Notes from my visit to a sewer equipment rental firm. They want a six-wheeled pipe inspection crawler: it carries a camera through drains while the operator sits in a van at the other end of the cable. Their hirers are often untrained. Units come back scraped, dropped and knocked on the head, and go out again next morning.

**Where it works**
- It must pass through 300 mm round pipes. In pipes from 500 to 700 mm the lens must also reach the pipe's centre. Changing over is a job for the roadside with hand tools.
- Shafts are 800 mm clear, and it goes down level on a rope.
- IP68, in up to 5 m of sewage, with grit, at up to 40 °C.

**What it does**
- At least 20 m/min in the bigger pipes and 12 m/min in the smallest.
- Drives up and down 30 degree ramps, and drags 100 N of cable on the level.
- Looks all round the wall and at least 120 degrees to either side of straight ahead, in full HD. Any change of lens height takes 25 s at most.
- The operator must see behind when backing out.
- If it dies in the pipe, they haul it out by the cable with 1000 N.
- 30 kg at most, as two people handle it.

**What it plugs into**
Their reels stay. They give 110 V DC and 350 W over two cores that also carry the data. The plug has two pins and an M20 x 1 coupling, and is 28 mm across and 45 mm long.

**Business**
About 150 a year. This is a premium product: they pay for uptime, and want worn parts changed in their own workshop.

We have sheet metal, machining, gear cutting, welding, printing and finishing in house or nearby, and regular suppliers for castings, mouldings, extrusions, circuit boards, motors, optics, seals and cable.

## Design

## What the pipes and the hirers ask

- Lens height: 250 to 350 mm above the invert.
- Ramp: I allow 25 kg. At 30 degrees that is 25 × 9.81 × 0.5 = 123 N, or 7.7 N m a side on wheels of 125 mm radius. The 100 N cable needs 6.3 N m.
- Drop: 3 g landing on two wheels, 25 × 9.81 × 3 / 2 = 368 N each.
- Recovery: 1000 N, taken 20 degrees off line.
- Water: 0.5 bar.

## Choosing the layout

| Question | Chosen | Rejected, and why |
|---|---|---|
| Wheels | 124 mm wheels that stay on, with four 250 mm tyres fitted outside them | Large only: 386 mm wide, too wide for a 300 pipe. Small only: the lens tops out about 315 mm above a 700 pipe's invert and needs 350 |
| Lift | Scissor, lens rises straight | Parallelogram with the same links: draws the head back 113 mm as it rises, leaving the window 30 mm ahead of the tyres instead of 143 |
| Drive | One motor a side, lengthwise | Motors across: 126 mm long, in a well 50 mm wide |
| Link between axles | Three 20-tooth idlers | One idler: 60 teeth, 93 mm over the tips, behind a side plate 70 mm high |

The large tyres stand at a 300 mm track. They ride up the wall, about 68 mm in a 500 pipe and 40 mm in a 700. The lens travels from 170 to 364 mm above the tyres' contact plane, so it covers 238 to 404 mm. The price is that the middle wheels hang clear while the large ones are on.

## Fifteen newton metres a side

A 90 W motor gives 0.118 N m. Through a 104:1 gearhead and 2:1 bevels, at 66%, that is 0.118 × 208 × 0.66 = 16 N m. I rate it at 15, with a peak of 20. At 35 rpm the tyres run π × 0.25 × 35 = 27 m/min and the small wheels 13.6.

If one end axle takes the whole peak, its 42 mm gear carries 20 / 0.021 = 950 N. Each idler's needle bearing then sees 1.9 kN of its 5.1. Each pinion has a bearing on either side of its teeth, so the gearhead's shaft carries torque only.

Each axle runs in a 6002 and a 6004, 34 mm apart. The drop load puts 368 × 119 / 34 = 1.3 kN on the 6004. The weakest section is the 13.9 mm hexagon, 69 mm inboard of the tyre's middle: 25 N m on 279 mm³ is 91 MPa.

## A lift that stays up without power

The links are 296 mm long and swing from 8 to 52.5 degrees, which gives 194 mm of rise for 113 mm of carriage travel. The load is worst at the bottom: about 4.1 kg × 9.81 / tan 8° = 286 N, or some 310 N with friction. A 15 W gearmotor on a Tr14 x 3 screw gives 540 N greased and about 370 N dry and dirty. The screw's lead angle is 4.4 degrees, below its friction angle, so it locks itself and needs no brake. At 6 mm/s a stroke takes 19 s.

## A head that gives way when knocked

Roll is endless, over a slip ring. Tilt is 135 degrees each way, with the wires in a flat spiral round a hollow trunnion. Two equal 2 W gearmotors give 1.3 N m in roll and 0.9 in tilt. The fork and camera, 1.85 kg and 20 mm off axis, would ask 0.36 N m; the rest is for seals. Each last wheel is clamped by a disc spring and slips at 2 N m in roll and 1.4 in tilt, before its teeth suffer.

## Keeping sewage out

Hull and head hold nitrogen at 1 bar, so at 5 m they stay half a bar above the water. The gas lifts the deck with about 0.1 MPa × 416 × 71 = 3 kN, shared by 19 M4 screws. The head's panes go in from inside, so the gas presses them onto their lips. The rear camera's housing holds no gas, and its panes go in from outside.

## Materials and processes at 150 a year

Casting tools don't pay at this number, so most pieces are cut from solid.

| Pieces | Material | Process, and what it asks |
|---|---|---|
| Hull, deck, side plates, rails, beam, carrier, fork, housings, bezels | Aluminium 6061-T6 | Milled; pocket corners take a cutter's radius |
| Links | Aluminium 6061-T6 | Milled; bores for bushes |
| Rims, small hubs | Aluminium 6061-T6 | Turned, then milled, drilled or broached |
| Axles | Stainless 420 | Turned, hobbed, hardened, ground; run-outs beside journals |
| Idlers | 42CrMo4 | Hobbed, hardened, ground |
| Pins, spindle, trunnions, adapters | Stainless 316 | Turned; hexagons broached or milled |
| Head wheels and pinions | Brass; stainless 316 | Turned, hobbed |
| Brackets, eyes, clutch plates | Stainless 316 | Laser-cut, flat |
| Tail swivel | Stainless 316 | Milled |
| Beam cover | Aluminium 5052-H32 | Laser-cut, painted |
| Rollers, link spacers, hub caps | Acetal | Turned |
| Small tyres | Natural rubber | Moulded, bonded to the hubs |

Bought: large tyres, gearmotors, bevel gears, lead screw, bearings, seals, slip ring, cameras, panes, converter, modem, connectors.

## The cable and its pull

The tether ends in a swivel that hinges upward 90 degrees on two pins 50 mm apart. With the pull 20 degrees off line where the cable leaves its plug, 93 mm behind the pivot, one pin takes 940 / 2 + 342 × 93 / 50 = 1.1 kN. At 5 mm from its seat that is 33 MPa. The supply cable runs 6 mm below the pivot, through a gland, to a 110 to 48 V converter. One cable loops up through the scissors to the head; a coiled cord feeds the rear camera.

## Building and mending it

Idlers and axles go in first, then both motors on their cage, lowered between the bevel wheels. Side plates, boards and tail follow. The deck closes the hull with the lift's drive already on it, then come scissors, beam, head and wheels. The deck lifts off again with the lift in place.

To change wheels, prise off the cap and undo one M8 bolt. A shorter M8 bolt then holds the small wheel, so each kit needs four spares. The head cable has a plug at each end and changes without opening a sealed housing.

## Against the brief

- **300 mm pipe:** met on small wheels; 224 mm over the wheel bolts, where the pipe is 277 mm wide, and the top about 217 mm above the invert.
- **Lens on centre, 500 to 700 mm:** met, 238 to 404 mm against 250 to 350.
- **800 mm shaft, level:** met for size, about 725 mm long with the tail up. Balance on the two lowering eyes is to be tested with either set of wheels; if it hangs askew, the eyes must move.
- **IP68 at 5 m:** to be tested, with grit.
- **Speed:** met, 27 and 13.6 m/min on the flat against 20 and 12, and about 25 and 13.4 where the tyres run on their shoulders in the narrowest pipes.
- **Ramp and cable drag:** torque met, 7.7 of 15 N m. Grip on slime is to be tested: a flat ramp asks a friction of tan 30° = 0.58, and if slime gives less, the tyres must change. Nose down at 30 degrees with the head fully up, the centre of gravity comes within about 15 mm of the front axle by estimate, so the lift must be lowered first. Untrained hirers will forget that, so beyond 5 degrees nose down the control board blocks raising the lift, and driving either way with it up. With the head fully up the centre of gravity is about 112 mm behind the front axle and 165 mm high, so on an even slope of 5 degrees 112 × cos 5° - 165 × sin 5° = 97 mm are left. The drive stops in 0.5 s, and from 27 m/min runs on 113 mm. Over the brink of a 30 degree ramp that lets the front wheels down another 56 mm and tilts the crawler to 17 degrees. The front tyres then stand on the ramp 125 × sin 30° = 63 mm behind their axle, and the centre of gravity is 40 mm above the axle's level in the crawler, so 112 × cos 17° - 40 × sin 17° - 63 = 32 mm are left, at a height of about 180 mm: it tips at 32 / 180 = 0.18 g, and stopping takes 0.09 g. While driving is blocked the motors hold the wheels, with 7.7 of their 15 N m a side at 30 degrees, or the crawler would roll on. A power cut or the stop button ends that hold: whether the reel then holds 123 N is to be asked of the firm, or the drive needs a brake. Block and hold are to be tested under braking, on ramps up to 30 degrees, before release.
- **View:** met, endless roll and 135 degrees of tilt; full HD by the chosen camera.
- **Lift time:** met, 19 s of 25.
- **View behind:** met by the rear camera. How much the coiled cord hides with the lift down is to be tested.
- **1000 N recovery:** the pins hold, at 33 MPa of 316's 205; the whole tail is to be proof-tested. The drive has no brake, and even locked wheels drag about 360 N at most: 245 N / cos 47° on a 500 mm pipe's wall, at a friction of 1.
- **30 kg:** met by estimate, 25 kg; to be weighed.
- **350 W:** met at rated load, 5.6 A × 48 V = 269 W before converter loss. At the 6.7 A peak, 322 W leaves only 28 W for that loss, which asks 92% of the converter; to be tested, and the drives' current capped if it falls short.
- **Reel's plug:** met for the coupling, M20 x 1 with two pins. The firm must still give its pin pattern and data protocol, for socket and modem to match.
- **Roadside change and workshop repair:** met by construction; times to be tested.
- **40 °C:** missed by a rough sum; to be tested. Still air is the worst case for the lamp LEDs and the camera. There 15 W in the camera drum, on 0.03 m² at 10 W/m²K, adds 50 K. At 90 °C that is too hot, so the head board must dim the LEDs by temperature, which isn't in the model yet.
- **Drops and knocks:** not shown. A 3 g landing puts 91 MPa on the axles, but the fall behind it and a blow square on the head have to be worked out, then tried.
- **Cost:** not costed; to be done before release.

One more weak spot: at full lift the head cable bends to a radius of about 30 mm, where 38 is advised for a common 5 mm robot cable. A longer loop is no cure: the folded lift leaves 72 mm between deck and beam cover, where the 5 mm cable turns back at 33 mm at best. So I specify a more supple cable, for moving bends of 25 mm, five times its thickness. Its life in the lift is to be shown by a cycling test before release.

design.py (build123d, millimetres) builds the pieces and their assembly, and ends with product, the parts list, where each made piece names the folder of its shop programs. Its other words: bodies: what moves as one, the first standing still; joins: how the copies of a body hold; joints: a tree, each at 0 in the pose drawn; stops: copies that meet at the end of a range; loops: pins that close a linkage; couples: gears, screws, belts and cables; rolls: how it runs on the floor; cables: drawn only; order: each copy with the way it comes from, and how far; show: about six seconds of the product at work; along: threaded on before the wire is fixed; yearly: how many are made in a year; spec: the ratings, loads, sizes and flows of such a product; drives: what moves each axis; tools: tool points with their payload; harnesses: wires and cables with their ends, holds and runs, cut to length. Part 1 of 4:

FILE: design.py
"""Tethered pipe inspection crawler: six driven axles, a scissor lift and a roll-and-tilt camera head. The front is -x."""

import math

from build123d import *


CUT = Mode.SUBTRACT
SIDES = (-1, 1)  # left, right
PITCH = {2: 0.4, 2.5: 0.45, 3: 0.5, 4: 0.7, 5: 0.8, 6: 1, 8: 1.25}
TAP_DRILL = {2: 1.6, 2.5: 2.05, 3: 2.5, 4: 3.3, 5: 4.2, 6: 5, 8: 6.8}
CLEAR = {2: 2.4, 2.5: 2.9, 3: 3.4, 4: 4.5, 5: 5.5, 8: 9}
LEAD_IN = 0.4
PLAY = 0.1  # off hexagons and pilots
SEAT_GRIP = 0.01  # off the seats of outer rings, M7
END_FLOAT = 0.2  # behind the second bearing of a shaft
SLIP = 0.02  # off what locates and is put together by hand
DOWEL = (4, 8)

# Wheels; y is measured outward from the centre plane
TYRE_D, TYRE_W, TRACK = 250, 86, 300
TREAD_BLOCKS, TREAD_DEPTH, TREAD_GROOVE = 52, 3.5, 3.5
BEAD_GRIP = 2.4  # the tyre stretches onto its rim
AXLE_Z, AXLE_PITCH = TYRE_D / 2, 132
AXLES_X = (-AXLE_PITCH, 0, AXLE_PITCH)
RIM_D, RIM_BORE, BEAD_D, RIM_HALF, RIM_FLANGE = 132, 104, 110, 33, 6
RIM_SEAT, RIM_WEB, RIM_PILOT_D = -10, 6, 107  # from the tyre's middle
RIM_RELIEF = 0.3  # between the barrel's end and the outer flange, so that the screws close the hubs alone
SPOKES, SPOKE_W, RIM_HUB_D, CAP_SEAT_D = 8, 7, 48, 36
SPOKE_ROOT_D, SPOKE_LAND = 50, 0.5  # the hub's face runs flat past the windows' edge before the spokes rise
RIM_BOLTS = [(19 * math.cos(k * math.pi / 2), 19 * math.sin(k * math.pi / 2)) for k in range(4)]
RIM_TURN = {-AXLE_PITCH: 120, AXLE_PITCH: 60}
VALVE_TURN, VALVE_Z, VALVE_HOLE = 180 / SPOKES, -8, 11.5  # ETRTO hole for a snap-in valve
SMALL_D, SMALL_HUB_D, SMALL_W, SMALL_Y, SMALL_LUGS = 124, 100, 26, 74, 20
HUB_Y, HUB_WEB, HUB_L, AXLE_HEX, HUB_HEX, RIM_HEX = 81, 6, 19, 14, 22, 17
ADAPTER_Y, ADAPTER_L, RIM_HUB_L = HUB_Y + HUB_WEB, 43, 10
WHEEL_WASHER = (8.4, 23, 4)  # DIN 6340

# Hull, from the middle axle
HULL_FRONT, HULL_NOSE, HULL_HALF, HULL_BOTTOM, HULL_TOP = -187, -197, 45, -35, 38
HULL_REAR = 250
HULL_PLAN = [(HULL_NOSE, 16, 2), (HULL_FRONT, 28, 12), (HULL_FRONT, HULL_HALF, 2), (HULL_REAR, HULL_HALF, 5)]
BAY_FRONT, BAY_STEP, BAY_REAR, BAY_HALF, WELL_HALF, LEDGE_Z, FLOOR_Z = -174, 170, 237, 33, 25, 25, -26
CORD, GROOVE_W, GROOVE_DEPTH, DECK_SEAL_OFF = 2, 2.7, 1.5, 2.5  # 2 mm O-ring cord
FINE_CORD, REBATE_W, REBATE_DEPTH = 1, 1.35, 0.75  # 1 mm O-ring cord
DECK_T = 5
DECK_Z = AXLE_Z + HULL_TOP + DECK_T
DECK_SCREWS = [(x, s * 40) for x in (152, 198, 244) for s in SIDES] + [(244.5, 0)]
DECK_RIB_X, DECK_RIB_Y, DECK_RIB_H, DECK_DOWEL_DEPTH = (-164, -46), (27, 32.5), 6, 2.5
PLATE_HALF, PLATE_T, PLATE_BOSS_D, PLATE_BOSS_T, PLATE_SEAL_W = 183, 10, 50, 35, 52
PLATE_SCREWS = [((k - 2.5) * AXLE_PITCH / 2, s * 30.5) for k in range(6) for s in SIDES]
EYE_AT, EYE_D, EYE_RIM, EYE_T = (-20, 47), 16, 5, 4  # over the centre of gravity
EYE_SCREWS = [(x, z) for x, z in PLATE_SCREWS if abs(x) < AXLE_PITCH / 2 and z > 0]

# Drive train
MODULE, AXLE_TEETH, IDLER_TEETH, GEAR_W, BACKLASH = 1.5, 28, 20, 8, 0.08
GEAR_Y = 35.5
GEAR_ROOM = HULL_HALF - GEAR_Y
IDLERS_X = sorted(s * MODULE * ((AXLE_TEETH + IDLER_TEETH) / 2 + k * IDLER_TEETH) for s in SIDES for k in range(3))
IDLER_PIN, IDLER_PIN_L, IDLER_PIN_DEPTH, IDLER_RECESS_D, IDLER_RECESS = 10, 22, 6.5, 20, 1
IDLER_BEARING = (IDLER_PIN, 14, 10)  # HK1010: 1.9 kN at the peak torque, of its 5.1
AXLE_BEARING, WHEEL_BEARING, AXLE_SEAL = (15, 32, 9), (20, 42, 12), (20, 30, 7)  # 6002, 6004, DIN 3760
WHEEL_BEARING_Y, AXLE_END = 59, HUB_Y + HUB_L - 1
BEVEL_MODULE, PINION_TEETH, BEVEL_TEETH, BEVEL_FACE = 2, 14, 28, 10  # 850 N and 170 MPa at the roots, at the peak torque
BEVEL_HUB_Y, BEVEL_HUB_L, BEVEL_HEX = 26, 12, 12
BEVEL_SET = 19.8  # the set screw, from the cone's apex
BEVEL_ROOM, BEVEL_ROOM_HALF = 30, 19
PINION_BEARING, NOSE_BEARING = (15, 24, 5), (6, 10, 8)  # 6802 and HK0608, 450 N each: the gearhead's shaft takes only torque
MOTOR_X, MOTOR_Y, MOTOR_L, MOTOR_PILOT, MOTOR_SHAFT_L = 42, 3, 126, 25, 18
MOTOR_SCREWS = [(17.5 * math.cos(math.radians(a)), 17.5 * math.sin(math.radians(a))) for a in range(45, 360, 90)]
MOUNT_T, MOUNT_HALF, MOUNT_SCREW_Y, MOUNT_SCREW_SEAT = 10, 24.5, 20.5, 5.5
CAGE_ROOF, CAGE_WEB_X, CAGE_WEB_Y, CAGE_RIB_Z, CAGE_KEY_Z = 4, 17, 10.5, 18, 22
CAGE_SCREW_Y = 28.8
CAGE_SCREWS, CAGE_DOWELS = [(a * 28, b * CAGE_SCREW_Y) for a in SIDES for b in SIDES], [(s * 18, s * CAGE_SCREW_Y) for s in SIDES]
MOUNT_SCREWS = [(a * (MOTOR_X - MOUNT_T / 2), b * MOUNT_SCREW_Y) for a in SIDES for b in SIDES]

# Electrics in the hull
BOARD_T, BOARD_HALF, BOARD_HOLE_Y = 1.6, 32.6, 28.7
CONTROL_X, CONTROL_L, DRIVER_X, DRIVER_L = 117, 104, -103, 76
CONTROL_HOLES = [(a * 36, b * BOARD_HOLE_Y) for a in SIDES for b in SIDES]
DRIVER_HOLES = [(a * 22, b * BOARD_HOLE_Y) for a in SIDES for b in SIDES]
DRIVER_TONGUE = (-63, -11)  # its front end and inner edge; it reaches under the lowered carriage
BRAKE_AT, BRAKE_BODY, BRAKE_T = (-136, 16.5), (-15.5, 5.5, -8, 8), 5  # TO-247
TRAY_X, TRAY_Z, TRAY_T, TRAY_SCREWS = (BAY_STEP + BAY_REAR) / 2, -18, 4, [(-13, 0), (13, 0)]
CONVERTER_AT, CONVERTER_SIZE = (0, 11), (58, 37, 13)  # quarter brick
CONVERTER_HOLES = [(a * 23.6, b * 13.1) for a in SIDES for b in SIDES]
# The DOSA quarter brick's pins, as (x, y, diameter): +Vin, On/Off, -Vin; +Vout, +Sense, Trim, -Sense, -Vout
CONVERTER_ROW, CONVERTER_PITCH, CONVERTER_PIN_PLAY = 25.4, 3.81, 0.4
CONVERTER_IN = [(CONVERTER_ROW, k * CONVERTER_PITCH, 1) for k in (2, 0, -2)]
CONVERTER_OUT = [(-CONVERTER_ROW, k * CONVERTER_PITCH, 1.5 if abs(k) == 2 else 1) for k in (2, 1, 0, -1, -2)]
FILTER_HALF, FILTER_GAP = (32, 21), 2
MODEM_AT, MODEM_SIZE, MODEM_HOLES = (0, -21), (44, 20, 18), [(-26, 0), (26, 0)]
SOCKET_THREAD, SOCKET_PITCH, SOCKET_L, SOCKET_FLANGE, PLUG_D, PLUG_L = 10, 0.75, 5, 3, 12, 26
SOCKET_HEX, SOCKET_GLAND, SOCKET_FLAT, SOCKET_NUT, SOCKET_NUT_ROOM = 14, 12.5, 4.5, (12, 2.2), 18
SOCKET_WALL, ELBOW_H, ELBOW_L = 2.5, 12, 20
HEAD_PORT, REAR_PORT, VALVE_PORT = (-26, 18.5), (213, -20), (205, 18)
VALVE_THREAD, VALVE_PITCH = 8, 1

# Tail swivel, from its pivot. Its cable runs below the pivot, and so has one length straight and bent
TAIL_Z, TAIL_DROP, GLAND_THREAD, GLAND_PITCH, GLAND_SHANK, GLAND_L = 18, 6, 12, 1.5, 8, 22
YOKE_L, YOKE_BASE, YOKE_GAP, YOKE_EAR, YOKE_R, YOKE_BOTTOM, YOKE_TUNNEL = 52, 7, 21, 8, 13, -22, 22
YOKE_WINDOW = (YOKE_BASE - YOKE_L, -23, -YOKE_GAP, YOKE_GAP, 5.2)  # for a 15 mm spanner on the gland's cap
TAIL_X = HULL_REAR + YOKE_L
YOKE_HALF, YOKE_SCREWS = 42, [(s * 36, z) for s in SIDES for z in (-16, 4)]
SWIVEL_D, SWIVEL_ARM, SWIVEL_ARM_T, SWIVEL_NECK, SWIVEL_BACK, SWIVEL_L, TETHER_THREAD = 30, 10, 14, 18, 30, 44, 24
TAIL_PIN_D, TAIL_PIN_SEAT, TAIL_PIN_HEAD, TAIL_BUSH_D, TAIL_GROMMET = 12, 6, 17, 14, (9, 11, 5)
TETHER_PITCH, TETHER_SHANK, TETHER_FLANGE, TETHER_PLUG_L = 1.5, 12, 4, 45

# Scissor lift
LINK_L, LINK_W, LINK_T, INNER_Y, OUTER_Y = 296, 20, 5, 25, 31
LIFT_ANGLE, LIFT_LOW, LIFT_HIGH = 20, 8, 52.5
PIVOT_X, PIVOT_H = 126, 11
PIVOT_Z = DECK_Z + PIVOT_H
SPAN, SPAN_LOW, SPAN_HIGH = (LINK_L * math.cos(math.radians(a)) for a in (LIFT_ANGLE, LIFT_LOW, LIFT_HIGH))
RISE = LINK_L * math.sin(math.radians(LIFT_ANGLE))
PIN_D, PIN_PLAY, PIN_HEAD, PIN_SEAT, BUSH_D, BUSH_FLANGE, SLOT_W = 8, 0.04, (13, 2), 2.5, 10, 1, 10
BUSH_GRIP, BUSH_PLAY = 0.03, 0.08  # over the nominal sizes; pressed in, the bore closes by 0.04
PIVOT_PIN_L = LINK_T + BUSH_FLANGE + PIN_SEAT + PLAY
RAIL_Y, RAIL_T, RAIL_H, RAIL_REAR = 37, 8, 22, 139
RAIL_SCREWS_X = (-181, -43, 5, 58, 111)
RAIL_FEET_X = (-25, 85)  # keep the lift on the deck when that comes off
CARRIAGE_HALF, CARRIAGE_REAR, CARRIAGE_BOTTOM = INNER_Y - BUSH_FLANGE, 12, -9.5
CARRIAGE_PIN_SEAT, CARRIAGE_THREAD, CARRIAGE_THREAD_L = 6, 5, 7.5
NUT_D, NUT_L, NUT_FLANGE, NUT_SCREWS, WIPER = 20, 19, 4, [(-14, 0), (14, 0)], (14, 18, 2.5)
LIFT_MAGNET, LIFT_MAGNET_AT = (10, 4), (5, -17)  # over the drive board's home switch when the lift is down
SCREW_H, SCREW_D, SCREW_LEAD = 14, 14, 3  # Tr14 x 3
THRUST_T, THRUST_FOOT, SCREW_BUSH, THRUST_SCREWS_Y, THRUST_DOWELS_Y = 10, 8, (8, 10, 8), (-18, 18), (-9, 9)
LEAD_SCREW_X = HULL_FRONT + THRUST_T
CARRIAGE_FRONT = PIVOT_X - SPAN_LOW - LEAD_SCREW_X
LIFT_X, LIFT_L, LIFT_HALF, LIFT_BORE, LIFT_WEB, LIFT_WIRE = -8, 110, 14, 22.5, (20, 23), 101  # motor housing
LIFT_CAP_T, LIFT_END_T, LIFT_SPIGOT, LIFT_SEAL, LIFT_MOTOR_L = 8, 4, 2, (10, 16, 4), 70
LIFT_BEARING = (8, 22, 11)  # 30/8, behind the seal; it takes the screw's thrust both ways
LIFT_SEAT = LIFT_SPIGOT + LIFT_BEARING[2] + PLAY / 2
LIFT_CAP_SCREWS = [(a * 10.8, b * 10.8) for a in SIDES for b in SIDES]
LIFT_FEET, LIFT_DOWELS = [(x, s * 16.5) for x in (24, 82) for s in SIDES], [(12, -16.5), (94, 16.5)]
LIFT_MOTOR_SCREWS = [(8 * math.cos(math.radians(a)), 8 * math.sin(math.radians(a))) for a in (90, 210, 330)]

# Beam, from its rear pivot
BEAM_FRONT, BEAM_REAR, BEAM_HALF, BEAM_INSIDE, BEAM_BOTTOM, BEAM_TOP, BEAM_BEVEL = -326, 42, 44, 39, -16, 19.5, 6
FLANGE_Y, FLANGE_Z, COVER_T, COVER_HALF, COVER_REAR, COVER_R = 29, 13, 1.5, 37, 3, 6
COVER_SCREWS_X, COVER_SCREW_Y = [-306 + 98 * k for k in range(4)], 33
BRIDGE_AT, REAR_HOUSING_SCREWS = (-124, 6), [(21, 4), (21, -9)]
CLAMP_X, CLAMP_CABLE = -160, (19.5, 7)
BRACKET_T, BRACKET_SCREWS = 3, [(-319, 4), (-310, -9)]
CABLE_D = 5

# Rear camera, in the beam's frame
REAR_FRONT, REAR_BOTTOM, REAR_BEZEL_T = 15, -34, 8
REAR_ROOM = (-28.5, 28.5, -28, 8, 3.2)
REAR_LAMP_Z, REAR_CAMERA_Z = 1, -17
REAR_SOCKET, REAR_SOCKET_TURN = (-18.5, REAR_CAMERA_Z), 210  # its angled plug points left and down, away from the deck's
REAR_SCREWS = [(s * 34, z) for s in SIDES for z in (-27, 7)]
REAR_CAMERA_SCREWS, REAR_CAMERA_L = [(-7.5, -7.5), (7.5, -7.5), (-7.5, 7.5), (7.5, 7.5)], 12
LAMP_Y, REAR_GLASS, REAR_LAMP_HOLE, PILOT_H = 22, (16, 2), 10, 1.5
LAMP_BOARD, LAMP_BOARD_SCREW_Y = (55, 13), 11

# The head's panes go in from inside, so that the gas presses them onto their lips. A pocket centres each; behind that an O-ring lies round its edge
PANE_T, PANE_POCKET, REFLECTOR_L, REFLECTOR_THROAT = 3, 1.5, 3, 6
PANE_FLOAT = 0.2  # behind a round pane, so that the LEDs' board seats on its bezel and never clamps the glass

# Head carrier, from the roll axis in its front face
CARRIER_T, CARRIER_DROP, CARRIER_BOTTOM, CARRIER_RIB = 15, 50, -46, 24
GUARD_Y, GUARD_H, GUARD_EDGE = 37.5, 22, 5
POD_FRONT, POD_BEZEL_T, POD_LAMP_Z, POD_APERTURE, POD_CONE, POD_BEVEL = -17, 4, 56, 12, 3.5, 7
POD_GLASS_D, POD_PILOT = 14, PANE_T + REFLECTOR_L
POD = [(49, 40, 2), (52, 50, 4), (29, 73, 16)]
POD_ROOM = (-31, 31, 47, 65, 5.2)
POD_SCREWS = [(0, 68.5), (0, 43.5), (-39, 51), (39, 51)]
CARRIER_SCREWS = [(18, 20 - 19 * k) for k in range(4)]
CARRIER_ROOM, CARRIER_WEB, CARRIER_COVER_T, CARRIER_SOCKET = (-22, 22, -17, 58, 5.2), (6, 9), 2, (14.5, 50.5)
CARRIER_COVER_SCREWS = [(s * 26.5, z) for s in SIDES for z in (-14, 21, 56)]
CARRIER_VALVE = (11, 32)

# Roll axis, from the spindle's rear face
SPIGOT_D, ROLL_BEARING, ROLL_SEAL, ROLL_BEARINGS_Z = 40, (20, 32, 7), (22, 32, 5), (16, 30)  # 6804
SPINDLE_HEX, ROLL_GEAR_Z, ROLL_GEAR_L, SPINDLE_L, SLIP_RING = 18, 37, 8, 51.5, (12.4, 24)
SPINDLE_SCREWS = [(a * 10.2, b * 10.2) for a in SIDES for b in SIDES]
GAS_WAY = (2, 6.9)  # a keyway past the slip ring: width, and reach from the axis
ROLL_MAGNET, ROLL_MAGNET_AT, ROLL_SWITCH_AT = (5, 2), (11, -12), (12, -12.5)  # the head board's index switch passes it once a turn
# Each head axis has a slip clutch: a disc spring clamps its greased brass wheel between two keyed steel faces. Its nut sets it to the axis's peak torque
ROLL_SPRING, ROLL_SPRING_H = (20.4, 40, 1), 2  # DIN 2093 C40, 2.3 high when free: 530 N, 2 N m
ROLL_PLATE_T, ROLL_WEB_T, ROLL_HUB_D = 1.5, 1.5, 24
FINE_MODULE, FINE_BACKLASH, ROLL_TEETH, HEAD_PINION_TEETH, TILT_IDLER_TEETH, TILT_TEETH = 0.5, 0.04, 88, 18, 44, 66
ROLL_MOTOR_Z = FINE_MODULE * (ROLL_TEETH + HEAD_PINION_TEETH) / 2
HEAD_MOTOR, HEAD_MOTOR_PILOT, HEAD_MOTOR_SCREWS, PINION_OFF, FINE_GEAR_W = (16, 46), 7, [(-6.5, 0), (6.5, 0)], 2.5, 4.5
HEAD_SHAFT, HEAD_SHAFT_FLAT, PINION_GLUE = 3, 1, 0.03

# Fork, from the roll axis in its rear face
FORK_OFF, FORK_HALF, FORK_HIGH, FORK_FLAT, FORK_TIP = 28, 44, 41, 19, -153
ARM_IN, ARM_OUT, FORK_THROAT, TILT_X = 28.5, 37, -66, -117
ARM_SEAM, ARM_TIP_SCREWS_Z = -141, (-7.5, 7.5)
FORK_PANEL, FORK_PANEL_DEPTH = (-48, -18, -14, 14, 5.2), 0.8
COLLAR_D, COLLAR_L, BACK_T = 60, 24, 8
BACK_BOSS, FORK_ROOM, FORK_ROOM_END = -14, (-30, 30, -36, 36, 18), -63
BACK_SCREWS = [(a * 21, b * 37.5) for a in SIDES for b in SIDES] + [(-33.8, 0), (33.8, 0)]
MOTOR_PLATE_T, MOTOR_PLATE_SIZE, MOTOR_PLATE_SCREWS = 2, (-17, 17, -8, 8, 4), [(-13, 0), (13, 0)]
HEAD_BOARD_GAP, HEAD_BOARD_HOLES = 6, [(-26, 12), (26, 12), (0, -31)]
TILT_IDLERS_X = [TILT_X + FINE_MODULE * ((TILT_TEETH + TILT_IDLER_TEETH) / 2 + k * TILT_IDLER_TEETH) for k in range(2)]
TILT_MOTOR_X = TILT_IDLERS_X[1] + FINE_MODULE * (TILT_IDLER_TEETH + HEAD_PINION_TEETH) / 2
TILT_BEARING, TILT_SEAL, ARM_WIRE_X = (12, 18, 4), (12, 16, 3), -38  # 6701
GROMMET, DECK_GROMMET = (2.4, 6, 7), (5, 7, 8)  # bore, hole and length
ARM_ROOM_REAR, ARM_ROOM_W, ARM_SEAL_W, ARM_GROOVE_W, ARM_PAD_ROOM = -48, 36, 38.8, 1.6, 8.3
ARM_SCREWS, ARM_SCREW_SEAT = [(-15 - 38 * k, s * 22.7) for k in range(4) for s in SIDES], 2
ARM_COVER_T, ARM_COVER_BEVEL = FORK_HALF - ARM_OUT, 6.5
ARM_PAD, ARM_PAD_H, ARM_PAD_BEVEL = (-134, -80, -18, 18, 5), 3, 2.4

# Camera, from the tilt axis
DRUM_R, DRUM_EDGE_R, DRUM_HALF, DRUM_FRONT, WINDOW_X = 50, 46, 28, -26, -40
DRUM_ROOM, DRUM_FLOOR, TRUNNION_HEX = (-22, 22, -33, 33, 6), 29.5, 8
TRUNNION_NECK_D, TRUNNION_LAND, TRUNNION_GROOVE, TRUNNION_THREAD = 8.3, 0.7, 1.3, (9, 0.5)  # for a 1 mm O-ring
TRUNNION_BORE, TRUNNION_LEAD = TRUNNION_NECK_D + 2 * REBATE_DEPTH, 30  # the lead-in's mouth is wider than the ring on its neck
TILT_SPRING, TILT_SPRING_H = (10.2, 20, 0.8), 1  # DIN 2093 B20, 1.35 high when free: 650 N, 1.4 N m
TILT_FLANGE, TILT_WEB_T, TILT_PLATE_T, TILT_STUD, TILT_STUD_FLATS, TILT_NUT = (27, 1.7), 1.2, 1, (10, 0.75), 8, (12, 2.2)
WIRE_FLANGE = (22, 1.5)  # carries the inner end of the wires' spiral
TILT_RANGE, STOP_PIN, STOP_R, STOP_DEPTH, STOP_GRIP = 135, (3, 8), 12.5, 6.1, 0.02
WINDOW, WINDOW_LIP, WINDOW_BEVEL = (-20, 20, -16, 16, 7), 1.5, 0.8
FRAME_SCREWS, FRAME_EAR, FRAME_EAR_T, FRAME_SUNK = [(0, s * 20.5) for s in SIDES], 6, 2.5, 0.5
LED_LENS_D, LED_APERTURE, LED_MOUTH, LED_LIP = 10, 8, 11, 1
CAMERA_LEDS = [(a * 11, b * 26) for a in SIDES for b in SIDES]
BEZEL_SCREWS, BEZEL_SEAT = [(s * 25.4, z) for s in SIDES for z in (-24, 0, 24)], -30
LED_BOARD_X, LED_BOARD_SCREWS = DRUM_FRONT + PILOT_H + BOARD_T, [(-3, -28.5), (3, -28.5), (0, 28.5)]
ZOOM_HALF, CRADLE_T, CRADLE_HALF, CRADLE_REAR, CRADLE_BOTTOM = 20.75, 1, 13, 14, -32
ZOOM_SCREWS, CRADLE_SCREWS = [(-8, 0), (8, 0)], LED_BOARD_SCREWS[:2]
ZOOM_REAR, HEAT_PAD = 28, (28, 38, 1.8)  # 0.5 K/W from the zoom module to the shell


# Sketches and features. On an axis, points are (y, z) for X, (x, z) for Y and (x, y) for Z.

def plane(axis, at):
    return {"X": Plane.YZ.offset(at), "Y": Plane.XZ.offset(-at), "Z": Plane.XY.offset(at)}[axis]


def spots(side, at, points=((0, 0),)):
    """Places on the face that looks toward side ("+X" to "-Z"), each with its z out of the face."""
    flip = Rot(0, 180 if side in ("-X", "+Y", "-Z") else 0, 0)
    return [plane(side[1], at).location * Pos(u, v) * flip for u, v in points]


def shifted(points, du=0, dv=0):
    return [(u + du, v + dv) for u, v in points]


def outline(points):
    """A polygon; a third number rounds that corner."""
    with BuildSketch(mode=Mode.PRIVATE) as sketch:
        with BuildLine():
            Polyline(*[p[:2] for p in points], close=True)
        make_face()
        for u, v, radius in (p for p in points if len(p) == 3):
            fillet(sketch.vertices().sort_by_distance((u, v, 0))[0], radius)
    return sketch.sketch


def across_u(half):
    return outline([*half, *[(-p[0], *p[1:]) for p in half[::-1]]])


def across_v(half):
    return outline([*half, *[(p[0], -p[1], *p[2:]) for p in half[::-1]]])


def patch(u0, u1, v0, v1, radius=0, grow=0):
    with BuildSketch(mode=Mode.PRIVATE) as sketch, Locations(((u0 + u1) / 2, (v0 + v1) / 2)):
        size = (abs(u1 - u0) + 2 * grow, abs(v1 - v0) + 2 * grow)
        RectangleRounded(*size, radius + grow) if radius else Rectangle(*size)
    return sketch.sketch


def discs(d, points=((0, 0),)):
    with BuildSketch(mode=Mode.PRIVATE) as sketch, Locations(*points):
        Circle(d / 2)
    return sketch.sketch


def slot(a, b, width):
    with BuildSketch(mode=Mode.PRIVATE) as sketch:
        SlotCenterPoint(((a[0] + b[0]) / 2, (a[1] + b[1]) / 2), b, width)
    return sketch.sketch


def hexagon(flats):
    with BuildSketch(mode=Mode.PRIVATE) as sketch:
        RegularPolygon(flats / 2, 6, major_radius=False)
    return sketch.sketch


def d_shape(d, flat):
    return discs(d) - patch(-d, d, -d, -flat)


def polar(radius, angle):
    return radius * math.cos(angle), radius * math.sin(angle)


def half_tooth(module, teeth, backlash, radius):
    """Half the angle that a 20 degree involute tooth spans at that radius."""
    pressure = math.radians(20)
    roll = math.acos(min(1, module * teeth / 2 * math.cos(pressure) / radius))
    return (math.pi / 2 - backlash / module) / teeth + math.tan(pressure) - pressure - math.tan(roll) + roll


def gear(module, teeth, backlash):
    """A spur gear with a tooth on +x."""
    root, tip = module * (teeth / 2 - 1.25), module * (teeth / 2 + 1)
    foot = max(root, module * teeth / 2 * math.cos(math.radians(20)))
    flank = [(r, half_tooth(module, teeth, backlash, r)) for r in (foot, (foot + tip) / 2, tip)]
    step = 2 * math.pi / teeth
    edges = []
    for k in range(teeth):
        for way in SIDES:
            edges.append(Edge.make_three_point_arc(*[polar(r, k * step + way * a) for r, a in flank]))
            if foot > root:
                edges.append(Edge.make_line(*[polar(r, k * step + way * flank[0][1]) for r in (root, foot)]))
        edges.append(Edge.make_three_point_arc(*[polar(tip, k * step + way * flank[2][1]) for way in (-1, 0, 1)]))
        edges.append(Edge.make_three_point_arc(*[polar(root, k * step + a) for a in (flank[0][1], step / 2, step - flank[0][1])]))
    return Face(Wire(edges))


def prism(sketch, axis, start, end, mode=Mode.ADD):
    way = {"X": (1, 0, 0), "Y": (0, 1, 0), "Z": (0, 0, 1)}[axis]
    extrude(plane(axis, min(start, end)) * sketch, abs(end - start), dir=way, mode=mode)


def turned(profile, mode=Mode.ADD):
    """Revolves (radius, z) points about z."""
    revolve(Plane.XZ * outline(profile), Axis.Z, mode=mode)


def sink(places, profile):
    """Cuts a round hole at each place; profile: (diameter, depth) from the mouth down."""
    points = [(0, 0, 0), *[(d / 2, 0, -depth) for d, depth in profile if d], (0, 0, -profile[-1][1])]
    with Locations(*places):
        add(Solid.revolve(Face(Wire.make_polygon(points)), 360, Axis.Z), mode=CUT)


def drill(places, d, depth):
    sink(places, [(d, 0), (d, depth)])


def seat(places, d, depth):
    sink(places, [(d + 2 * LEAD_IN, 0), (d, LEAD_IN), (d, depth)])


def seat_bore(bearing):
    return round(bearing[1] - SEAT_GRIP, 2)


def bearing_seat(places, bearing, depth=None):
    seat(places, seat_bore(bearing), depth or bearing[2])


def ream(places, d, depth, lead_in=True):
    """A blind hole for a pin or a needle cup, with room for the reamer's tip."""
    core, end = round(d - 0.2, 1), depth + 0.6
    mouth = [(d + 2 * LEAD_IN, 0), (d, LEAD_IN)] if lead_in else [(d, 0)]
    sink(places, [*mouth, (d, depth), (core, depth), (core, end), (0, end + core / 2 * math.tan(math.radians(20)))])


def tap(places, d, depth, fine=None):
    core, end = d - fine if fine else TAP_DRILL[d], depth + 2 * (fine or PITCH[d])
    sink(places, [(d, 0), (d, depth), (core, depth), (core, end), (0, end + core / 2 * math.tan(math.radians(20)))])


def countersink(places, d, depth):
    """For ISO 10642 heads."""
    sink(places, [(2.24 * d, 0), (CLEAR[d], (2.24 * d - CLEAR[d]) / 2), (CLEAR[d], depth)])


def sealed_room(room, mouth, floor):
    """A pocket along x, with the rebate for its cover's O-ring."""
    prism(patch(*room), "X", mouth, floor, CUT)
    prism(patch(*room, grow=REBATE_W), "X", mouth, mouth + math.copysign(REBATE_DEPTH, floor - mouth), CUT)


def keyed_port(place, wall):
    """A D hole points a socket, and so its angled plug; with the O-ring's recess and room for the nut"""
    extrude(place * d_shape(SOCKET_THREAD + PLAY, SOCKET_FLAT + PLAY / 2), -wall, mode=CUT)
    drill([place], SOCKET_GLAND, REBATE_DEPTH)
    drill([place * Pos(0, 0, -SOCKET_WALL)], SOCKET_NUT_ROOM, wall - SOCKET_WALL)


def pane_bore(glass):
    return glass + 2 * REBATE_DEPTH


def pane_seat(places, glass):
    """From inside: room for the reflector and the O-ring, then the round pane's pocket."""
    seat(places, pane_bore(glass), REFLECTOR_L + PANE_T - PANE_POCKET)
    drill(places, glass + PLAY, REFLECTOR_L + PANE_T)


def ring(bore, outside, start, end, edge=0):
    """The profile of a ring, with its edges broken."""
    a, b = bore / 2, outside / 2
    if not edge:
        return [(a, start), (b, start), (b, end), (a, end)]
    return [(a + edge, start), (b - edge, start), (b, start + edge), (b, end - edge), (b - edge, end), (a + edge, end), (a, end - edge), (a, start + edge)]


# Hull

def deck_seal_line(grow=0):
    return patch(BAY_FRONT, BAY_REAR, -BAY_HALF, BAY_HALF, 8, DECK_SEAL_OFF + grow)


def plate_seal_line(grow=0):
    return slot((-AXLE_PITCH, 0), (AXLE_PITCH, 0), PLATE_SEAL_W + 2 * grow)


AXLE_POINTS, IDLER_POINTS = [(x, 0) for x in AXLES_X], [(x, 0) for x in IDLERS_X]
RAIL_SCREWS = [(x, s * (RAIL_Y + RAIL_T / 2)) for s in SIDES for x in RAIL_SCREWS_X]
THRUST_SCREWS = [(HULL_FRONT + THRUST_T / 2, y) for y in THRUST_SCREWS_Y]
RAIL_FEET = [(x, s * (RAIL_Y + RAIL_T / 2)) for s in SIDES for x in RAIL_FEET_X]
DECK_DOWELS = [(HULL_FRONT + THRUST_T / 2, y) for y in THRUST_DOWELS_Y] + shifted(LIFT_DOWELS, LIFT_X)
DOWEL_TIGHT, DOWEL_FREE, DOWEL_IN_LIFT = DOWEL[0] - SLIP, DOWEL[0] + SLIP, DOWEL[1] - DECK_DOWEL_DEPTH + END_FLOAT
BOARD_SCREWS = shifted(CONTROL_HOLES, CONTROL_X) + shifted(DRIVER_HOLES, DRIVER_X)
YOKE_THREAD_DEPTH, BOARD_THREAD_DEPTH = 10.5, 5.8


def make_hull():
    with BuildPart() as hull:
        prism(across_v(HULL_PLAN), "Z", HULL_BOTTOM, HULL_TOP)
        # Board bay, motor well and converter bay
        prism(patch(BAY_FRONT, BAY_REAR, -BAY_HALF, BAY_HALF, 8), "Z", LEDGE_Z, HULL_TOP, CUT)
        prism(patch(BAY_FRONT, BAY_STEP + 8, -WELL_HALF, WELL_HALF, 8), "Z", FLOOR_Z, LEDGE_Z, CUT)
        prism(patch(BAY_STEP, BAY_REAR, -BAY_HALF, BAY_HALF, 8), "Z", TRAY_Z, LEDGE_Z, CUT)
        prism(patch(-BEVEL_ROOM_HALF, BEVEL_ROOM_HALF, -WELL_HALF, WELL_HALF, 8), "Z", -BEVEL_ROOM, FLOOR_Z, CUT)
        prism(deck_seal_line(GROOVE_W / 2) - deck_seal_line(-GROOVE_W / 2), "Z", HULL_TOP - GROOVE_DEPTH, HULL_TOP, CUT)
        # Gear cases
        case = discs(MODULE * (AXLE_TEETH + 2) + 2, AXLE_POINTS) + slot(AXLE_POINTS[0], AXLE_POINTS[2], MODULE * (IDLER_TEETH + 2) + 2)
        for s, side in zip(SIDES, ("-Y", "+Y")):
            prism(case, "Y", s * GEAR_Y, s * HULL_HALF, CUT)
            seat(spots(side, s * GEAR_Y, AXLE_POINTS), *AXLE_BEARING[1:])  # H7: the rings that stand still slide in
            drill(spots(side, s * GEAR_Y, AXLE_POINTS), 27, GEAR_Y - WELL_HALF)
            ream(spots(side, s * GEAR_Y, IDLER_POINTS), IDLER_PIN, IDLER_PIN_DEPTH)
            tap(spots(side, s * HULL_HALF, PLATE_SCREWS), 4, 7.5)
        tap(spots("+Z", HULL_TOP, DECK_SCREWS + RAIL_SCREWS + THRUST_SCREWS), 4, 9.5)
        tap(spots("+Z", LEDGE_Z, CAGE_SCREWS), 4, 9.5)
        ream(spots("+Z", LEDGE_Z, CAGE_DOWELS), DOWEL_TIGHT, DOWEL[1] - CAGE_ROOF, lead_in=False)
        tap(spots("+Z", LEDGE_Z, BOARD_SCREWS) + spots("+Z", FLOOR_Z, [BRAKE_AT]), 3, BOARD_THREAD_DEPTH)
        tap(spots("+Z", TRAY_Z, shifted(TRAY_SCREWS, TRAY_X)), 4, 7.5)
        tap(spots("+X", HULL_REAR, shifted(YOKE_SCREWS, 0, TAIL_Z)), 5, YOKE_THREAD_DEPTH)
        drill(spots("+X", HULL_REAR, [(0, TAIL_Z - TAIL_DROP)]), GLAND_THREAD, HULL_REAR - BAY_REAR)
    return hull.part


def make_side_plate():
    with BuildPart() as plate:
        prism(patch(-PLATE_HALF, PLATE_HALF, HULL_BOTTOM, -HULL_BOTTOM, 4), "Z", 0, PLATE_T)
        prism(discs(PLATE_BOSS_D, AXLE_POINTS), "Z", PLATE_T, PLATE_BOSS_T)
        prism(plate_seal_line(GROOVE_W / 2) - plate_seal_line(-GROOVE_W / 2), "Z", 0, GROOVE_DEPTH, CUT)
        seat(spots("-Z", 0, AXLE_POINTS), WHEEL_BEARING[1], WHEEL_BEARING_Y + WHEEL_BEARING[2] + END_FLOAT - HULL_HALF)
        seat(spots("+Z", PLATE_BOSS_T, AXLE_POINTS), *AXLE_SEAL[1:])
        drill(spots("-Z", 0, AXLE_POINTS), AXLE_SEAL[1] - 2, PLATE_BOSS_T)
        drill(spots("-Z", 0, IDLER_POINTS), IDLER_RECESS_D, IDLER_RECESS)
        seat(spots("-Z", IDLER_RECESS, IDLER_POINTS), IDLER_PIN + PLAY / 2, IDLER_PIN_DEPTH - IDLER_RECESS)
        drill(spots("-Z", 0, PLATE_SCREWS), CLEAR[4], PLATE_T)
    return plate.part


def make_lowering_eye():
    """One on each side takes a hook of the rope that lets the crawler down a manhole level"""
    (front, z), (rear, _) = EYE_SCREWS
    with BuildPart() as eye:
        x, r, top = EYE_AT[0], EYE_D / 2 + EYE_RIM, EYE_AT[1] + EYE_D / 2 + EYE_RIM
        prism(outline([(front - EYE_RIM, z - EYE_RIM, 4), (rear + EYE_RIM, z - EYE_RIM, 4), (rear + EYE_RIM, z + EYE_RIM, 4), (x + r, z + EYE_RIM, 8),
                       (x + r, top, r), (front - EYE_RIM, top, r)]), "Z", 0, EYE_T)
        drill(spots("+Z", EYE_T, [EYE_AT]), EYE_D, EYE_T)
        drill(spots("+Z", EYE_T, EYE_SCREWS), CLEAR[4], EYE_T)
    return eye.part


def make_deck():
    with BuildPart() as deck:
        prism(across_v(HULL_PLAN), "Z", -DECK_T, 0)
        for s in SIDES:  # ribs hold the O-ring down under the rails' slots, where no screw can stand
            prism(patch(*DECK_RIB_X, *[s * y for y in DECK_RIB_Y], 2), "Z", -DECK_T - DECK_RIB_H, -DECK_T)
        countersink(spots("+Z", 0, DECK_SCREWS), 4, DECK_T)
        countersink(spots("-Z", -DECK_T, RAIL_FEET), 3, DECK_T)
        drill(spots("+Z", 0, RAIL_SCREWS + THRUST_SCREWS), CLEAR[4], DECK_T)
        ream(spots("+Z", 0, DECK_DOWELS), DOWEL_FREE, DECK_DOWEL_DEPTH)
        drill(spots("+Z", 0, [REAR_PORT]), SOCKET_THREAD, DECK_T)
        drill(spots("+Z", 0, [VALVE_PORT]), VALVE_THREAD, DECK_T)
        keyed_port(Pos(*HEAD_PORT), DECK_T)
        # The lift motor's screws and wire way, each inside an O-ring
        sink(spots("+Z", 0, shifted(LIFT_FEET, LIFT_X)), [(6, 0), (6, REBATE_DEPTH), (CLEAR[3], REBATE_DEPTH), (CLEAR[3], DECK_T)])
        sink(spots("+Z", 0, [(LIFT_X + LIFT_WIRE, 0)]), [(11, 0), (11, REBATE_DEPTH), (7, REBATE_DEPTH), (7, DECK_T)])
    return deck.part


def make_power_tray():
    """Leads the converter's heat into the hull"""
    with BuildPart() as tray:
        prism(patch(BAY_STEP - TRAY_X, BAY_REAR - TRAY_X, -BAY_HALF, BAY_HALF, 8, -0.5), "Z", 0, TRAY_T)
        countersink(spots("+Z", TRAY_T, TRAY_SCREWS), 4, TRAY_T)
        drill(spots("+Z", TRAY_T, shifted(CONVERTER_HOLES, *CONVERTER_AT) + shifted(MODEM_HOLES, *MODEM_AT)), 3, TRAY_T)
    return tray.part


def make_motor_cage():
    """Covers the bevel gears and bears the pinions' noses; its stepped rib locates both motor flanges"""
    with BuildPart() as cage:
        roof = LEDGE_Z + CAGE_ROOF
        prism(patch(-MOTOR_X, MOTOR_X, PLAY - BAY_HALF, BAY_HALF - PLAY, 3), "Z", LEDGE_Z, roof)
        prism(across_u([(CAGE_WEB_X, -8), (CAGE_WEB_X, CAGE_RIB_Z), (MOTOR_X - MOUNT_T, CAGE_RIB_Z), (MOTOR_X - MOUNT_T, CAGE_KEY_Z), (MOTOR_X, CAGE_KEY_Z), (MOTOR_X, LEDGE_Z)]),
              "Y", -CAGE_WEB_Y, CAGE_WEB_Y)
        for s, side in zip(SIDES, ("-X", "+X")):
            wheel = (-CAGE_WEB_X, CAGE_WEB_X, s * CAGE_WEB_Y, s * (WELL_HALF + 0.5), 5.2)
            prism(patch(*wheel, grow=2), "Z", roof, BEVEL_ROOM + 1.5)
            prism(patch(*wheel), "Z", LEDGE_Z, BEVEL_ROOM, CUT)
            ream(spots(side, s * CAGE_WEB_X, [(s * MOTOR_Y, 0)]), *NOSE_BEARING[1:])
        drill(spots("+Z", roof, CAGE_SCREWS + MOUNT_SCREWS), CLEAR[4], CAGE_ROOF)
        seat(spots("-Z", LEDGE_Z, CAGE_DOWELS), DOWEL_FREE, CAGE_ROOF)
    return cage.part


def make_motor_flange():
    """From the gearhead's face; it is screwed to its motor on the bench"""
    with BuildPart() as flange:
        axis, notch = [(-MOTOR_Y, 0)], CAGE_WEB_Y + SLIP
        prism(patch(-MOUNT_HALF, MOUNT_HALF, -21, LEDGE_Z) - patch(-notch, notch, CAGE_KEY_Z - PLAY, LEDGE_Z), "Z", 0, MOUNT_T)
        seat(spots("+Z", MOUNT_T, axis), *PINION_BEARING[1:])
        seat(spots("-Z", 0, axis), MOTOR_PILOT, 2.5)
        drill(spots("+Z", MOUNT_T, axis), PINION_BEARING[1] - 2, MOUNT_T)
        drill(spots("+Z", MOUNT_T, shifted(MOTOR_SCREWS, -MOTOR_Y)), 7.5, MOUNT_T - MOUNT_SCREW_SEAT)
        drill(spots("+Z", MOUNT_T, shifted(MOTOR_SCREWS, -MOTOR_Y)), CLEAR[4], MOUNT_T)
        tap(spots("+Y", LEDGE_Z, [(s * MOUNT_SCREW_Y, MOUNT_T / 2) for s in SIDES]), 4, 7.2)
    return flange.part


JOURNAL_D, WHEEL_JOURNAL_D, LAND_D = AXLE_BEARING[0] + 0.01, WHEEL_BEARING[0] + 0.01, AXLE_SEAL[0] - 0.04  # k5; the bearing passes over the seal's land
TEETH_FROM, LAND_FROM = GEAR_Y + (GEAR_ROOM - GEAR_W) / 2, WHEEL_BEARING_Y + WHEEL_BEARING[2] + 0.5
AXLE_SPAN = (GEAR_Y - AXLE_BEARING[2] - 0.5, AXLE_END)
DRIVE_AXLE_SPAN = (BEVEL_HUB_Y - BEVEL_HUB_L, AXLE_END)
AXLE_THREAD_DEPTH = 13.5


def undercut(d, shoulder, way):
    """Rounds a journal's root for the quench, and lets the grinding wheel run out."""
    floor = d / 2 - 0.3
    return [(floor, shoulder, 1), (floor, shoulder + 1.4 * way), (d / 2, shoulder + 2.5 * way)]


def axle_profile(start, end):
    journal, land, bevel, stub, tip = JOURNAL_D / 2, LAND_D / 2, 6.8, 7.9, MODULE * (AXLE_TEETH / 2 + 1)
    inner = [(bevel - 1, start), (bevel, start + 1), (bevel, BEVEL_HUB_Y), (journal - 0.2, BEVEL_HUB_Y), (journal, BEVEL_HUB_Y + 0.5)]
    if start >= BEVEL_HUB_Y:
        inner = [(journal - 0.5, start), (journal, start + 0.5)]
    return [(0, start), *inner, *undercut(JOURNAL_D, GEAR_Y, -1)[::-1], (9.5, GEAR_Y), (10.5, TEETH_FROM, 1), (tip, TEETH_FROM), (tip, TEETH_FROM + GEAR_W),
            (12.5, TEETH_FROM + GEAR_W, 1), (12.5, WHEEL_BEARING_Y), *undercut(WHEEL_JOURNAL_D, WHEEL_BEARING_Y, 1), (WHEEL_JOURNAL_D / 2, LAND_FROM), (land, LAND_FROM),
            (land, HUB_Y - 1), (land - 0.3, HUB_Y), (stub, HUB_Y), (stub, end - 1), (stub - 1, end), (0, end)]


def cut_teeth(module, teeth, backlash, start, end):
    prism(discs(module * (teeth + 4)) - gear(module, teeth, backlash), "Z", start, end, CUT)


def cut_hexagon(flats, start, end):
    prism(discs(2 * flats) - hexagon(flats - PLAY), "Z", start, end, CUT)


def geared_axle(start, end):
    """Cut in one with its gear"""
    with BuildPart() as axle:
        turned(axle_profile(start, end))
        cut_teeth(MODULE, AXLE_TEETH, BACKLASH, TEETH_FROM, TEETH_FROM + GEAR_W)
        cut_hexagon(AXLE_HEX, HUB_Y, end)
        if start < BEVEL_HUB_Y:
            cut_hexagon(BEVEL_HEX, start, BEVEL_HUB_Y)
        tap(spots("+Z", end), 8, AXLE_THREAD_DEPTH)
    return axle.part


def make_axle():
    return geared_axle(*AXLE_SPAN)


def make_drive_axle():
    return geared_axle(*DRIVE_AXLE_SPAN)


IDLER_PLAY, IDLER_BORE = 0.15, IDLER_BEARING[1]
IDLER_W, IDLER_RELIEF = GEAR_ROOM + IDLER_RECESS - 2 * IDLER_PLAY, TEETH_FROM - GEAR_Y - IDLER_PLAY
IDLER_PROFILE = [(IDLER_BORE / 2 + 0.3, 0), (9.5, 0), *ring(19, MODULE * (IDLER_TEETH + 2), IDLER_RELIEF, IDLER_RELIEF + GEAR_W), (9.5, IDLER_W),
                 (IDLER_BORE / 2 + 0.3, IDLER_W), (IDLER_BORE / 2, IDLER_W - 0.3), (IDLER_BORE / 2, 0.3)]


def make_idler():
    with BuildPart() as idler:
        turned(IDLER_PROFILE)
        cut_teeth(MODULE, IDLER_TEETH, BACKLASH, 0, IDLER_W)
    return idler.part


def make_tail_yoke():
    """The gland is tightened on its cable through the window. The swivel lies on its floor, and stops upright against its back"""
    with BuildPart() as yoke:
        outside = YOKE_GAP + YOKE_EAR
        prism(outline([(-YOKE_L, YOKE_BOTTOM), (YOKE_R, YOKE_BOTTOM), (YOKE_R, YOKE_R, YOKE_R), (-YOKE_L, YOKE_R)]), "Y", -outside, outside)
        prism(patch(-YOKE_HALF, YOKE_HALF, YOKE_BOTTOM, YOKE_R, 4), "X", -YOKE_L, YOKE_BASE - YOKE_L)
        prism(patch(-SWIVEL_ARM, YOKE_R, -YOKE_GAP, YOKE_GAP) + discs(6.4, [(-SWIVEL_ARM, s * (YOKE_GAP - 3.2)) for s in SIDES]), "Z", -SWIVEL_ARM, YOKE_R, CUT)
        prism(patch(*YOKE_WINDOW), "Z", YOKE_BOTTOM, YOKE_R, CUT)
        drill(spots("-X", -YOKE_L, [(0, -TAIL_DROP)]), YOKE_TUNNEL, YOKE_L + YOKE_R)
        drill(spots("-X", -YOKE_L, YOKE_SCREWS), CLEAR[5], YOKE_BASE)
        drill(spots("+Y", outside), TAIL_BUSH_D, 2 * outside)
    return yoke.part


SWIVEL_HALF = YOKE_GAP - BUSH_FLANGE


def make_tail_swivel():
    """With the tether socket's M24 x 1.5. The pins' shanks sit in its arms, so that their threads aren't bent"""
    with BuildPart() as swivel:
        axis, nose = [(0, -TAIL_DROP)], 0.2 - SWIVEL_ARM
        prism(across_v([(nose, SWIVEL_ARM, SWIVEL_ARM - PLAY), (SWIVEL_BACK, SWIVEL_ARM)]), "Y", -SWIVEL_HALF, SWIVEL_HALF)
        prism(patch(-SWIVEL_HALF, SWIVEL_HALF, -TAIL_DROP - SWIVEL_D / 2 - 0.5, SWIVEL_ARM), "X", SWIVEL_NECK, SWIVEL_BACK)
        fillet(swivel.edges().filter_by(Axis.X).group_by(Axis.Z)[0], 12)
        prism(discs(SWIVEL_D, axis), "X", SWIVEL_BACK, SWIVEL_L)
        prism(patch(SWIVEL_ARM_T - SWIVEL_HALF, SWIVEL_HALF - SWIVEL_ARM_T, -SWIVEL_ARM, SWIVEL_ARM), "X", nose, SWIVEL_NECK, CUT)
        tap(spots("+X", SWIVEL_L, axis), TETHER_THREAD, TETHER_SHANK + 3, TETHER_PITCH)
        drill(spots("-X", SWIVEL_NECK, axis), TAIL_GROMMET[1], SWIVEL_BACK - SWIVEL_NECK)
        pins = spots("+Y", SWIVEL_HALF) + spots("-Y", -SWIVEL_HALF)
        seat(pins, TAIL_PIN_D, TAIL_PIN_SEAT)
        drill(pins, 8, SWIVEL_ARM_T)
    return swivel.part

# Wheels, along z with +z outward

SMALL_FROM, SMALL_HUB_BORE = SMALL_Y - HUB_Y, SMALL_HUB_D - 8
SMALL_HUB_PROFILE = [(AXLE_HEX / 2, 0), (SMALL_HUB_BORE / 2, 0, 3), (SMALL_HUB_BORE / 2, SMALL_FROM), (SMALL_HUB_D / 2 - 1, SMALL_FROM), (SMALL_HUB_D / 2, SMALL_FROM + 1),
                     (SMALL_HUB_D / 2, HUB_L - 1), (SMALL_HUB_D / 2 - 1, HUB_L), (AXLE_HEX / 2, HUB_L)]


def make_small_hub():
    """The axle ends inside its boss: without a large wheel, the short bolt and the washer clamp it."""
    with BuildPart() as hub:
        turned(SMALL_HUB_PROFILE)
        prism(discs(SMALL_HUB_BORE) - (hexagon(HUB_HEX - PLAY) & discs(HUB_HEX + 2.5)), "Z", HUB_WEB, HUB_L, CUT)
        prism(hexagon(AXLE_HEX), "Z", 0, HUB_L, CUT)
    return hub.part


def make_small_tyre():
    with BuildPart() as tyre:
        r, half = SMALL_D / 2, SMALL_W / 2
        turned([(SMALL_HUB_D / 2 + 0.05, -half), (r, -half, 3), (r, half, 3), (SMALL_HUB_D / 2 + 0.05, half)])
        for s in SIDES:
            with BuildSketch(Plane.XY.offset(s)):
                with PolarLocations(r, SMALL_LUGS, start_angle=s * 90 / SMALL_LUGS):
                    RectangleRounded(8, 8, 1.5)
            extrude(amount=s * half, mode=CUT)
    return tyre.part


ADAPTER_SOCKET, ADAPTER_END = HUB_L - HUB_WEB + 1, ADAPTER_L + RIM_HUB_L - 0.5
ADAPTER_PROFILE = [(HUB_HEX / 2 + 1, 0), (15.5, 0), (16, 0.5), (16, ADAPTER_SOCKET + 6), (14, ADAPTER_SOCKET + 10), (14, ADAPTER_L - 0.5), (13.5, ADAPTER_L), (9.7, ADAPTER_L),
                   (9.7, ADAPTER_END - 1), (8.7, ADAPTER_END), (CLEAR[8] / 2, ADAPTER_END), (CLEAR[8] / 2, ADAPTER_SOCKET + 3), (HUB_HEX / 2, ADAPTER_SOCKET + 3), (HUB_HEX / 2, 1)]


def make_hub_adapter():
    """Carries a large wheel outside the small one"""
    with BuildPart() as adapter:
        turned(ADAPTER_PROFILE)
        prism(hexagon(HUB_HEX), "Z", 0, ADAPTER_SOCKET, CUT)
        cut_hexagon(RIM_HEX, ADAPTER_L, ADAPTER_END)
    return adapter.part


RIM_BACK, RIM_LIP = RIM_SEAT - RIM_HUB_L, RIM_HALF - RIM_FLANGE
BARREL_END = RIM_LIP - RIM_RELIEF
OUTER_RIM_PROFILE = [(RIM_HEX / 2, RIM_BACK), (RIM_HUB_D / 2, RIM_BACK), (RIM_HUB_D / 2, -13), (RIM_BORE / 2 - 1, 19), (RIM_BORE / 2 - 1, RIM_LIP - 2.5), ((RIM_PILOT_D - PLAY) / 2, RIM_LIP - 2.5),
                     ((RIM_PILOT_D - PLAY) / 2, RIM_LIP), (RIM_D / 2, RIM_LIP, 0.5), (RIM_D / 2, RIM_HALF, 1.5), (RIM_BORE / 2 + 3, RIM_HALF, 4), (38, 22, 25), (SPOKE_ROOT_D / 2 + SPOKE_LAND, 0),
                     (CAP_SEAT_D / 2 + 0.5, 0), (CAP_SEAT_D / 2, -0.5), (CAP_SEAT_D / 2, RIM_SEAT), (RIM_HEX / 2, RIM_SEAT)]
INNER_RIM_PROFILE = [(14.5, RIM_BACK - RIM_WEB), (RIM_BORE / 2, RIM_BACK - RIM_WEB, 2), (RIM_BORE / 2, -RIM_HALF, 3), (RIM_D / 2, -RIM_HALF, 1), (RIM_D / 2, -RIM_LIP, 0.5), (BEAD_D / 2, -RIM_LIP),
                     (BEAD_D / 2, BARREL_END - 0.4), (BEAD_D / 2 - 0.4, BARREL_END), (RIM_PILOT_D / 2, BARREL_END), (RIM_PILOT_D / 2, RIM_LIP - 3), (RIM_BORE / 2, RIM_LIP - 3), (RIM_BORE / 2, RIM_BACK, 3), (14.5, RIM_BACK)]


def make_outer_rim():
    with BuildPart() as rim:
        turned(OUTER_RIM_PROFILE)
        with BuildSketch(Plane.XY.offset(RIM_BACK)) as windows:
            Circle(RIM_BORE / 2)
            Circle(SPOKE_ROOT_D / 2, mode=CUT)
            with PolarLocations(RIM_BORE / 4, SPOKES):
                Rectangle(RIM_BORE / 2 + 2, SPOKE_W, mode=CUT)
            fillet(windows.vertices(), 5.5)
        extrude(amount=RIM_HALF - RIM_BACK, mode=CUT)
        prism(hexagon(RIM_HEX), "Z", RIM_BACK, RIM_SEAT, CUT)
        tap(spots("-Z", RIM_BACK, RIM_BOLTS), 4, 7.2)
    return rim.part


def make_inner_rim():
    with BuildPart() as rim:
        turned(INNER_RIM_PROFILE)
        drill(spots("+Z", RIM_BACK, RIM_BOLTS), CLEAR[4], RIM_WEB)
        drill([Rot(0, 0, VALVE_TURN) * spot for spot in spots("+X", BEAD_D / 2, [(0, VALVE_Z)])], VALVE_HOLE, 5)
    return rim.part


# An O-ring holds the cap; a blade lifts it at the bevel under its edge
CAP_R, CAP_GROOVE_D, CAP_GROOVE = CAP_SEAT_D / 2 - PLAY, 33.6, (-4.5, -2.5)
CAP_PROFILE = [(15.5, -6), (CAP_R - 0.4, -6), (CAP_R, -5.6), (CAP_R, CAP_GROOVE[0]), *[(CAP_GROOVE_D / 2, z) for z in CAP_GROOVE], (CAP_R, CAP_GROOVE[1]), (CAP_R, 0),
               (RIM_HUB_D / 2 - 2.5, 0), (RIM_HUB_D / 2 - 1, 0.8), (RIM_HUB_D / 2 - 1, 4, 2.5), (0, 4), (0, 2), (15.5, 2)]


def lathe_piece(profile):
    with BuildPart() as piece:
        turned(profile)
    return piece.part


def make_hub_cap():
    return lathe_piece(CAP_PROFILE)


# Lift

def guide_slot(pivot):
    """Its rear end stops the lift at the top."""
    return slot((pivot[0] - SPAN_LOW - 0.5, pivot[1]), (pivot[0] - SPAN_HIGH - PLAY / 2, pivot[1]), SLOT_W)


def rail(s):
    with BuildPart() as bar:
        prism(outline([(HULL_FRONT, 0), (RAIL_REAR, 0), (RAIL_REAR, RAIL_H, 3), (HULL_FRONT, RAIL_H, 1.5)]) - guide_slot((PIVOT_X, PIVOT_H)), "Y", -RAIL_T / 2, RAIL_T / 2)
        inside = spots("+Y" if s < 0 else "-Y", -s * RAIL_T / 2, [(PIVOT_X, PIVOT_H)])
        seat(inside, PIN_D, PIN_SEAT)
        drill(inside, CLEAR[4], RAIL_T)
        drill(spots("+Z", RAIL_H, [(x, 0) for x in RAIL_SCREWS_X]), CLEAR[4], RAIL_H)
        tap(spots("-Z", 0, [(x, 0) for x in RAIL_FEET_X]), 3, 8)
    return bar.part


def make_left_rail():
    return rail(-1)


def make_right_rail():
    return rail(1)


def make_outer_link():
    """From the rail's pivot to the beam's slide pin."""
    with BuildPart() as link:
        prism(slot((0, 0), (LINK_L, 0), LINK_W), "Z", 0, LINK_T)
        seat(spots("+Z", LINK_T, [(0, 0), (LINK_L / 2, 0)]), BUSH_D, LINK_T)
        seat(spots("+Z", LINK_T, [(LINK_L, 0)]), PIN_D, PIN_SEAT)
        drill(spots("+Z", LINK_T, [(LINK_L, 0)]), CLEAR[4], LINK_T)
    return link.part


def make_inner_link():
    """From the carriage to the beam's pivot."""
    with BuildPart() as link:
        prism(slot((0, 0), (LINK_L, 0), LINK_W), "Z", 0, LINK_T)
        seat(spots("+Z", LINK_T, [(0, 0), (LINK_L, 0)]), BUSH_D, LINK_T)
        seat(spots("+Z", LINK_T, [(LINK_L / 2, 0)]), PIN_D, PIN_SEAT)
        drill(spots("+Z", LINK_T, [(LINK_L / 2, 0)]), CLEAR[4], LINK_T)
    return link.part


PIN_R = (PIN_D - PIN_PLAY) / 2
SLIDE_PIN_L, CARRIAGE_PIN_L = BEAM_HALF - OUTER_Y - LINK_T + PIN_SEAT + 2 * PLAY, RAIL_Y + RAIL_T - CARRIAGE_HALF + CARRIAGE_PIN_SEAT + 2 * PLAY
TAIL_PIN_L = TAIL_PIN_SEAT + BUSH_FLANGE + YOKE_EAR + 2 * PLAY
PIN_KEY, PIN_KEY_DEPTH = 4, 3
RELIEF = {5: (3.8, 1.3), 8: (6.4, 1.6)}  # diameter and width behind a thread


def pin_crown(r, head):
    return [(r, 0), (head / 2, 0), (head / 2, PIN_HEAD[1] - 0.6), (head / 2 - 0.6, PIN_HEAD[1])]


def sleeve_pin_profile(shank):
    """Tapped M4 right through."""
    return [(2, -shank), (PIN_R - LEAD_IN, -shank), (PIN_R, LEAD_IN - shank), *pin_crown(PIN_R, PIN_HEAD[0]), (2, PIN_HEAD[1])]


def shoulder_pin_profile(d, head, shank, thread, length):
    r, end, floor = d / 2, -shank - length, PIN_HEAD[1] - PIN_KEY_DEPTH - 1
    neck, width = RELIEF[thread]
    return [(0, end), (thread / 2 - 0.6, end), (thread / 2, end + 0.6), (thread / 2, -shank - width), (neck / 2, -shank - width), (neck / 2, -shank), (r - 0.3, -shank), (r, 0.3 - shank),
            *pin_crown(r, head), (PIN_KEY / 2, PIN_HEAD[1]), (PIN_KEY / 2, floor), (0, floor)]


PIVOT_PIN_PROFILE, SLIDE_PIN_PROFILE = sleeve_pin_profile(PIVOT_PIN_L), sleeve_pin_profile(SLIDE_PIN_L)
TAIL_PIN_PROFILE = shoulder_pin_profile(TAIL_PIN_D - PIN_PLAY, TAIL_PIN_HEAD, TAIL_PIN_L, 8, SWIVEL_ARM_T - TAIL_PIN_SEAT)
CARRIAGE_PIN_PROFILE = shoulder_pin_profile(PIN_D - SLIP, PIN_HEAD[0], CARRIAGE_PIN_L, CARRIAGE_THREAD, CARRIAGE_THREAD_L)
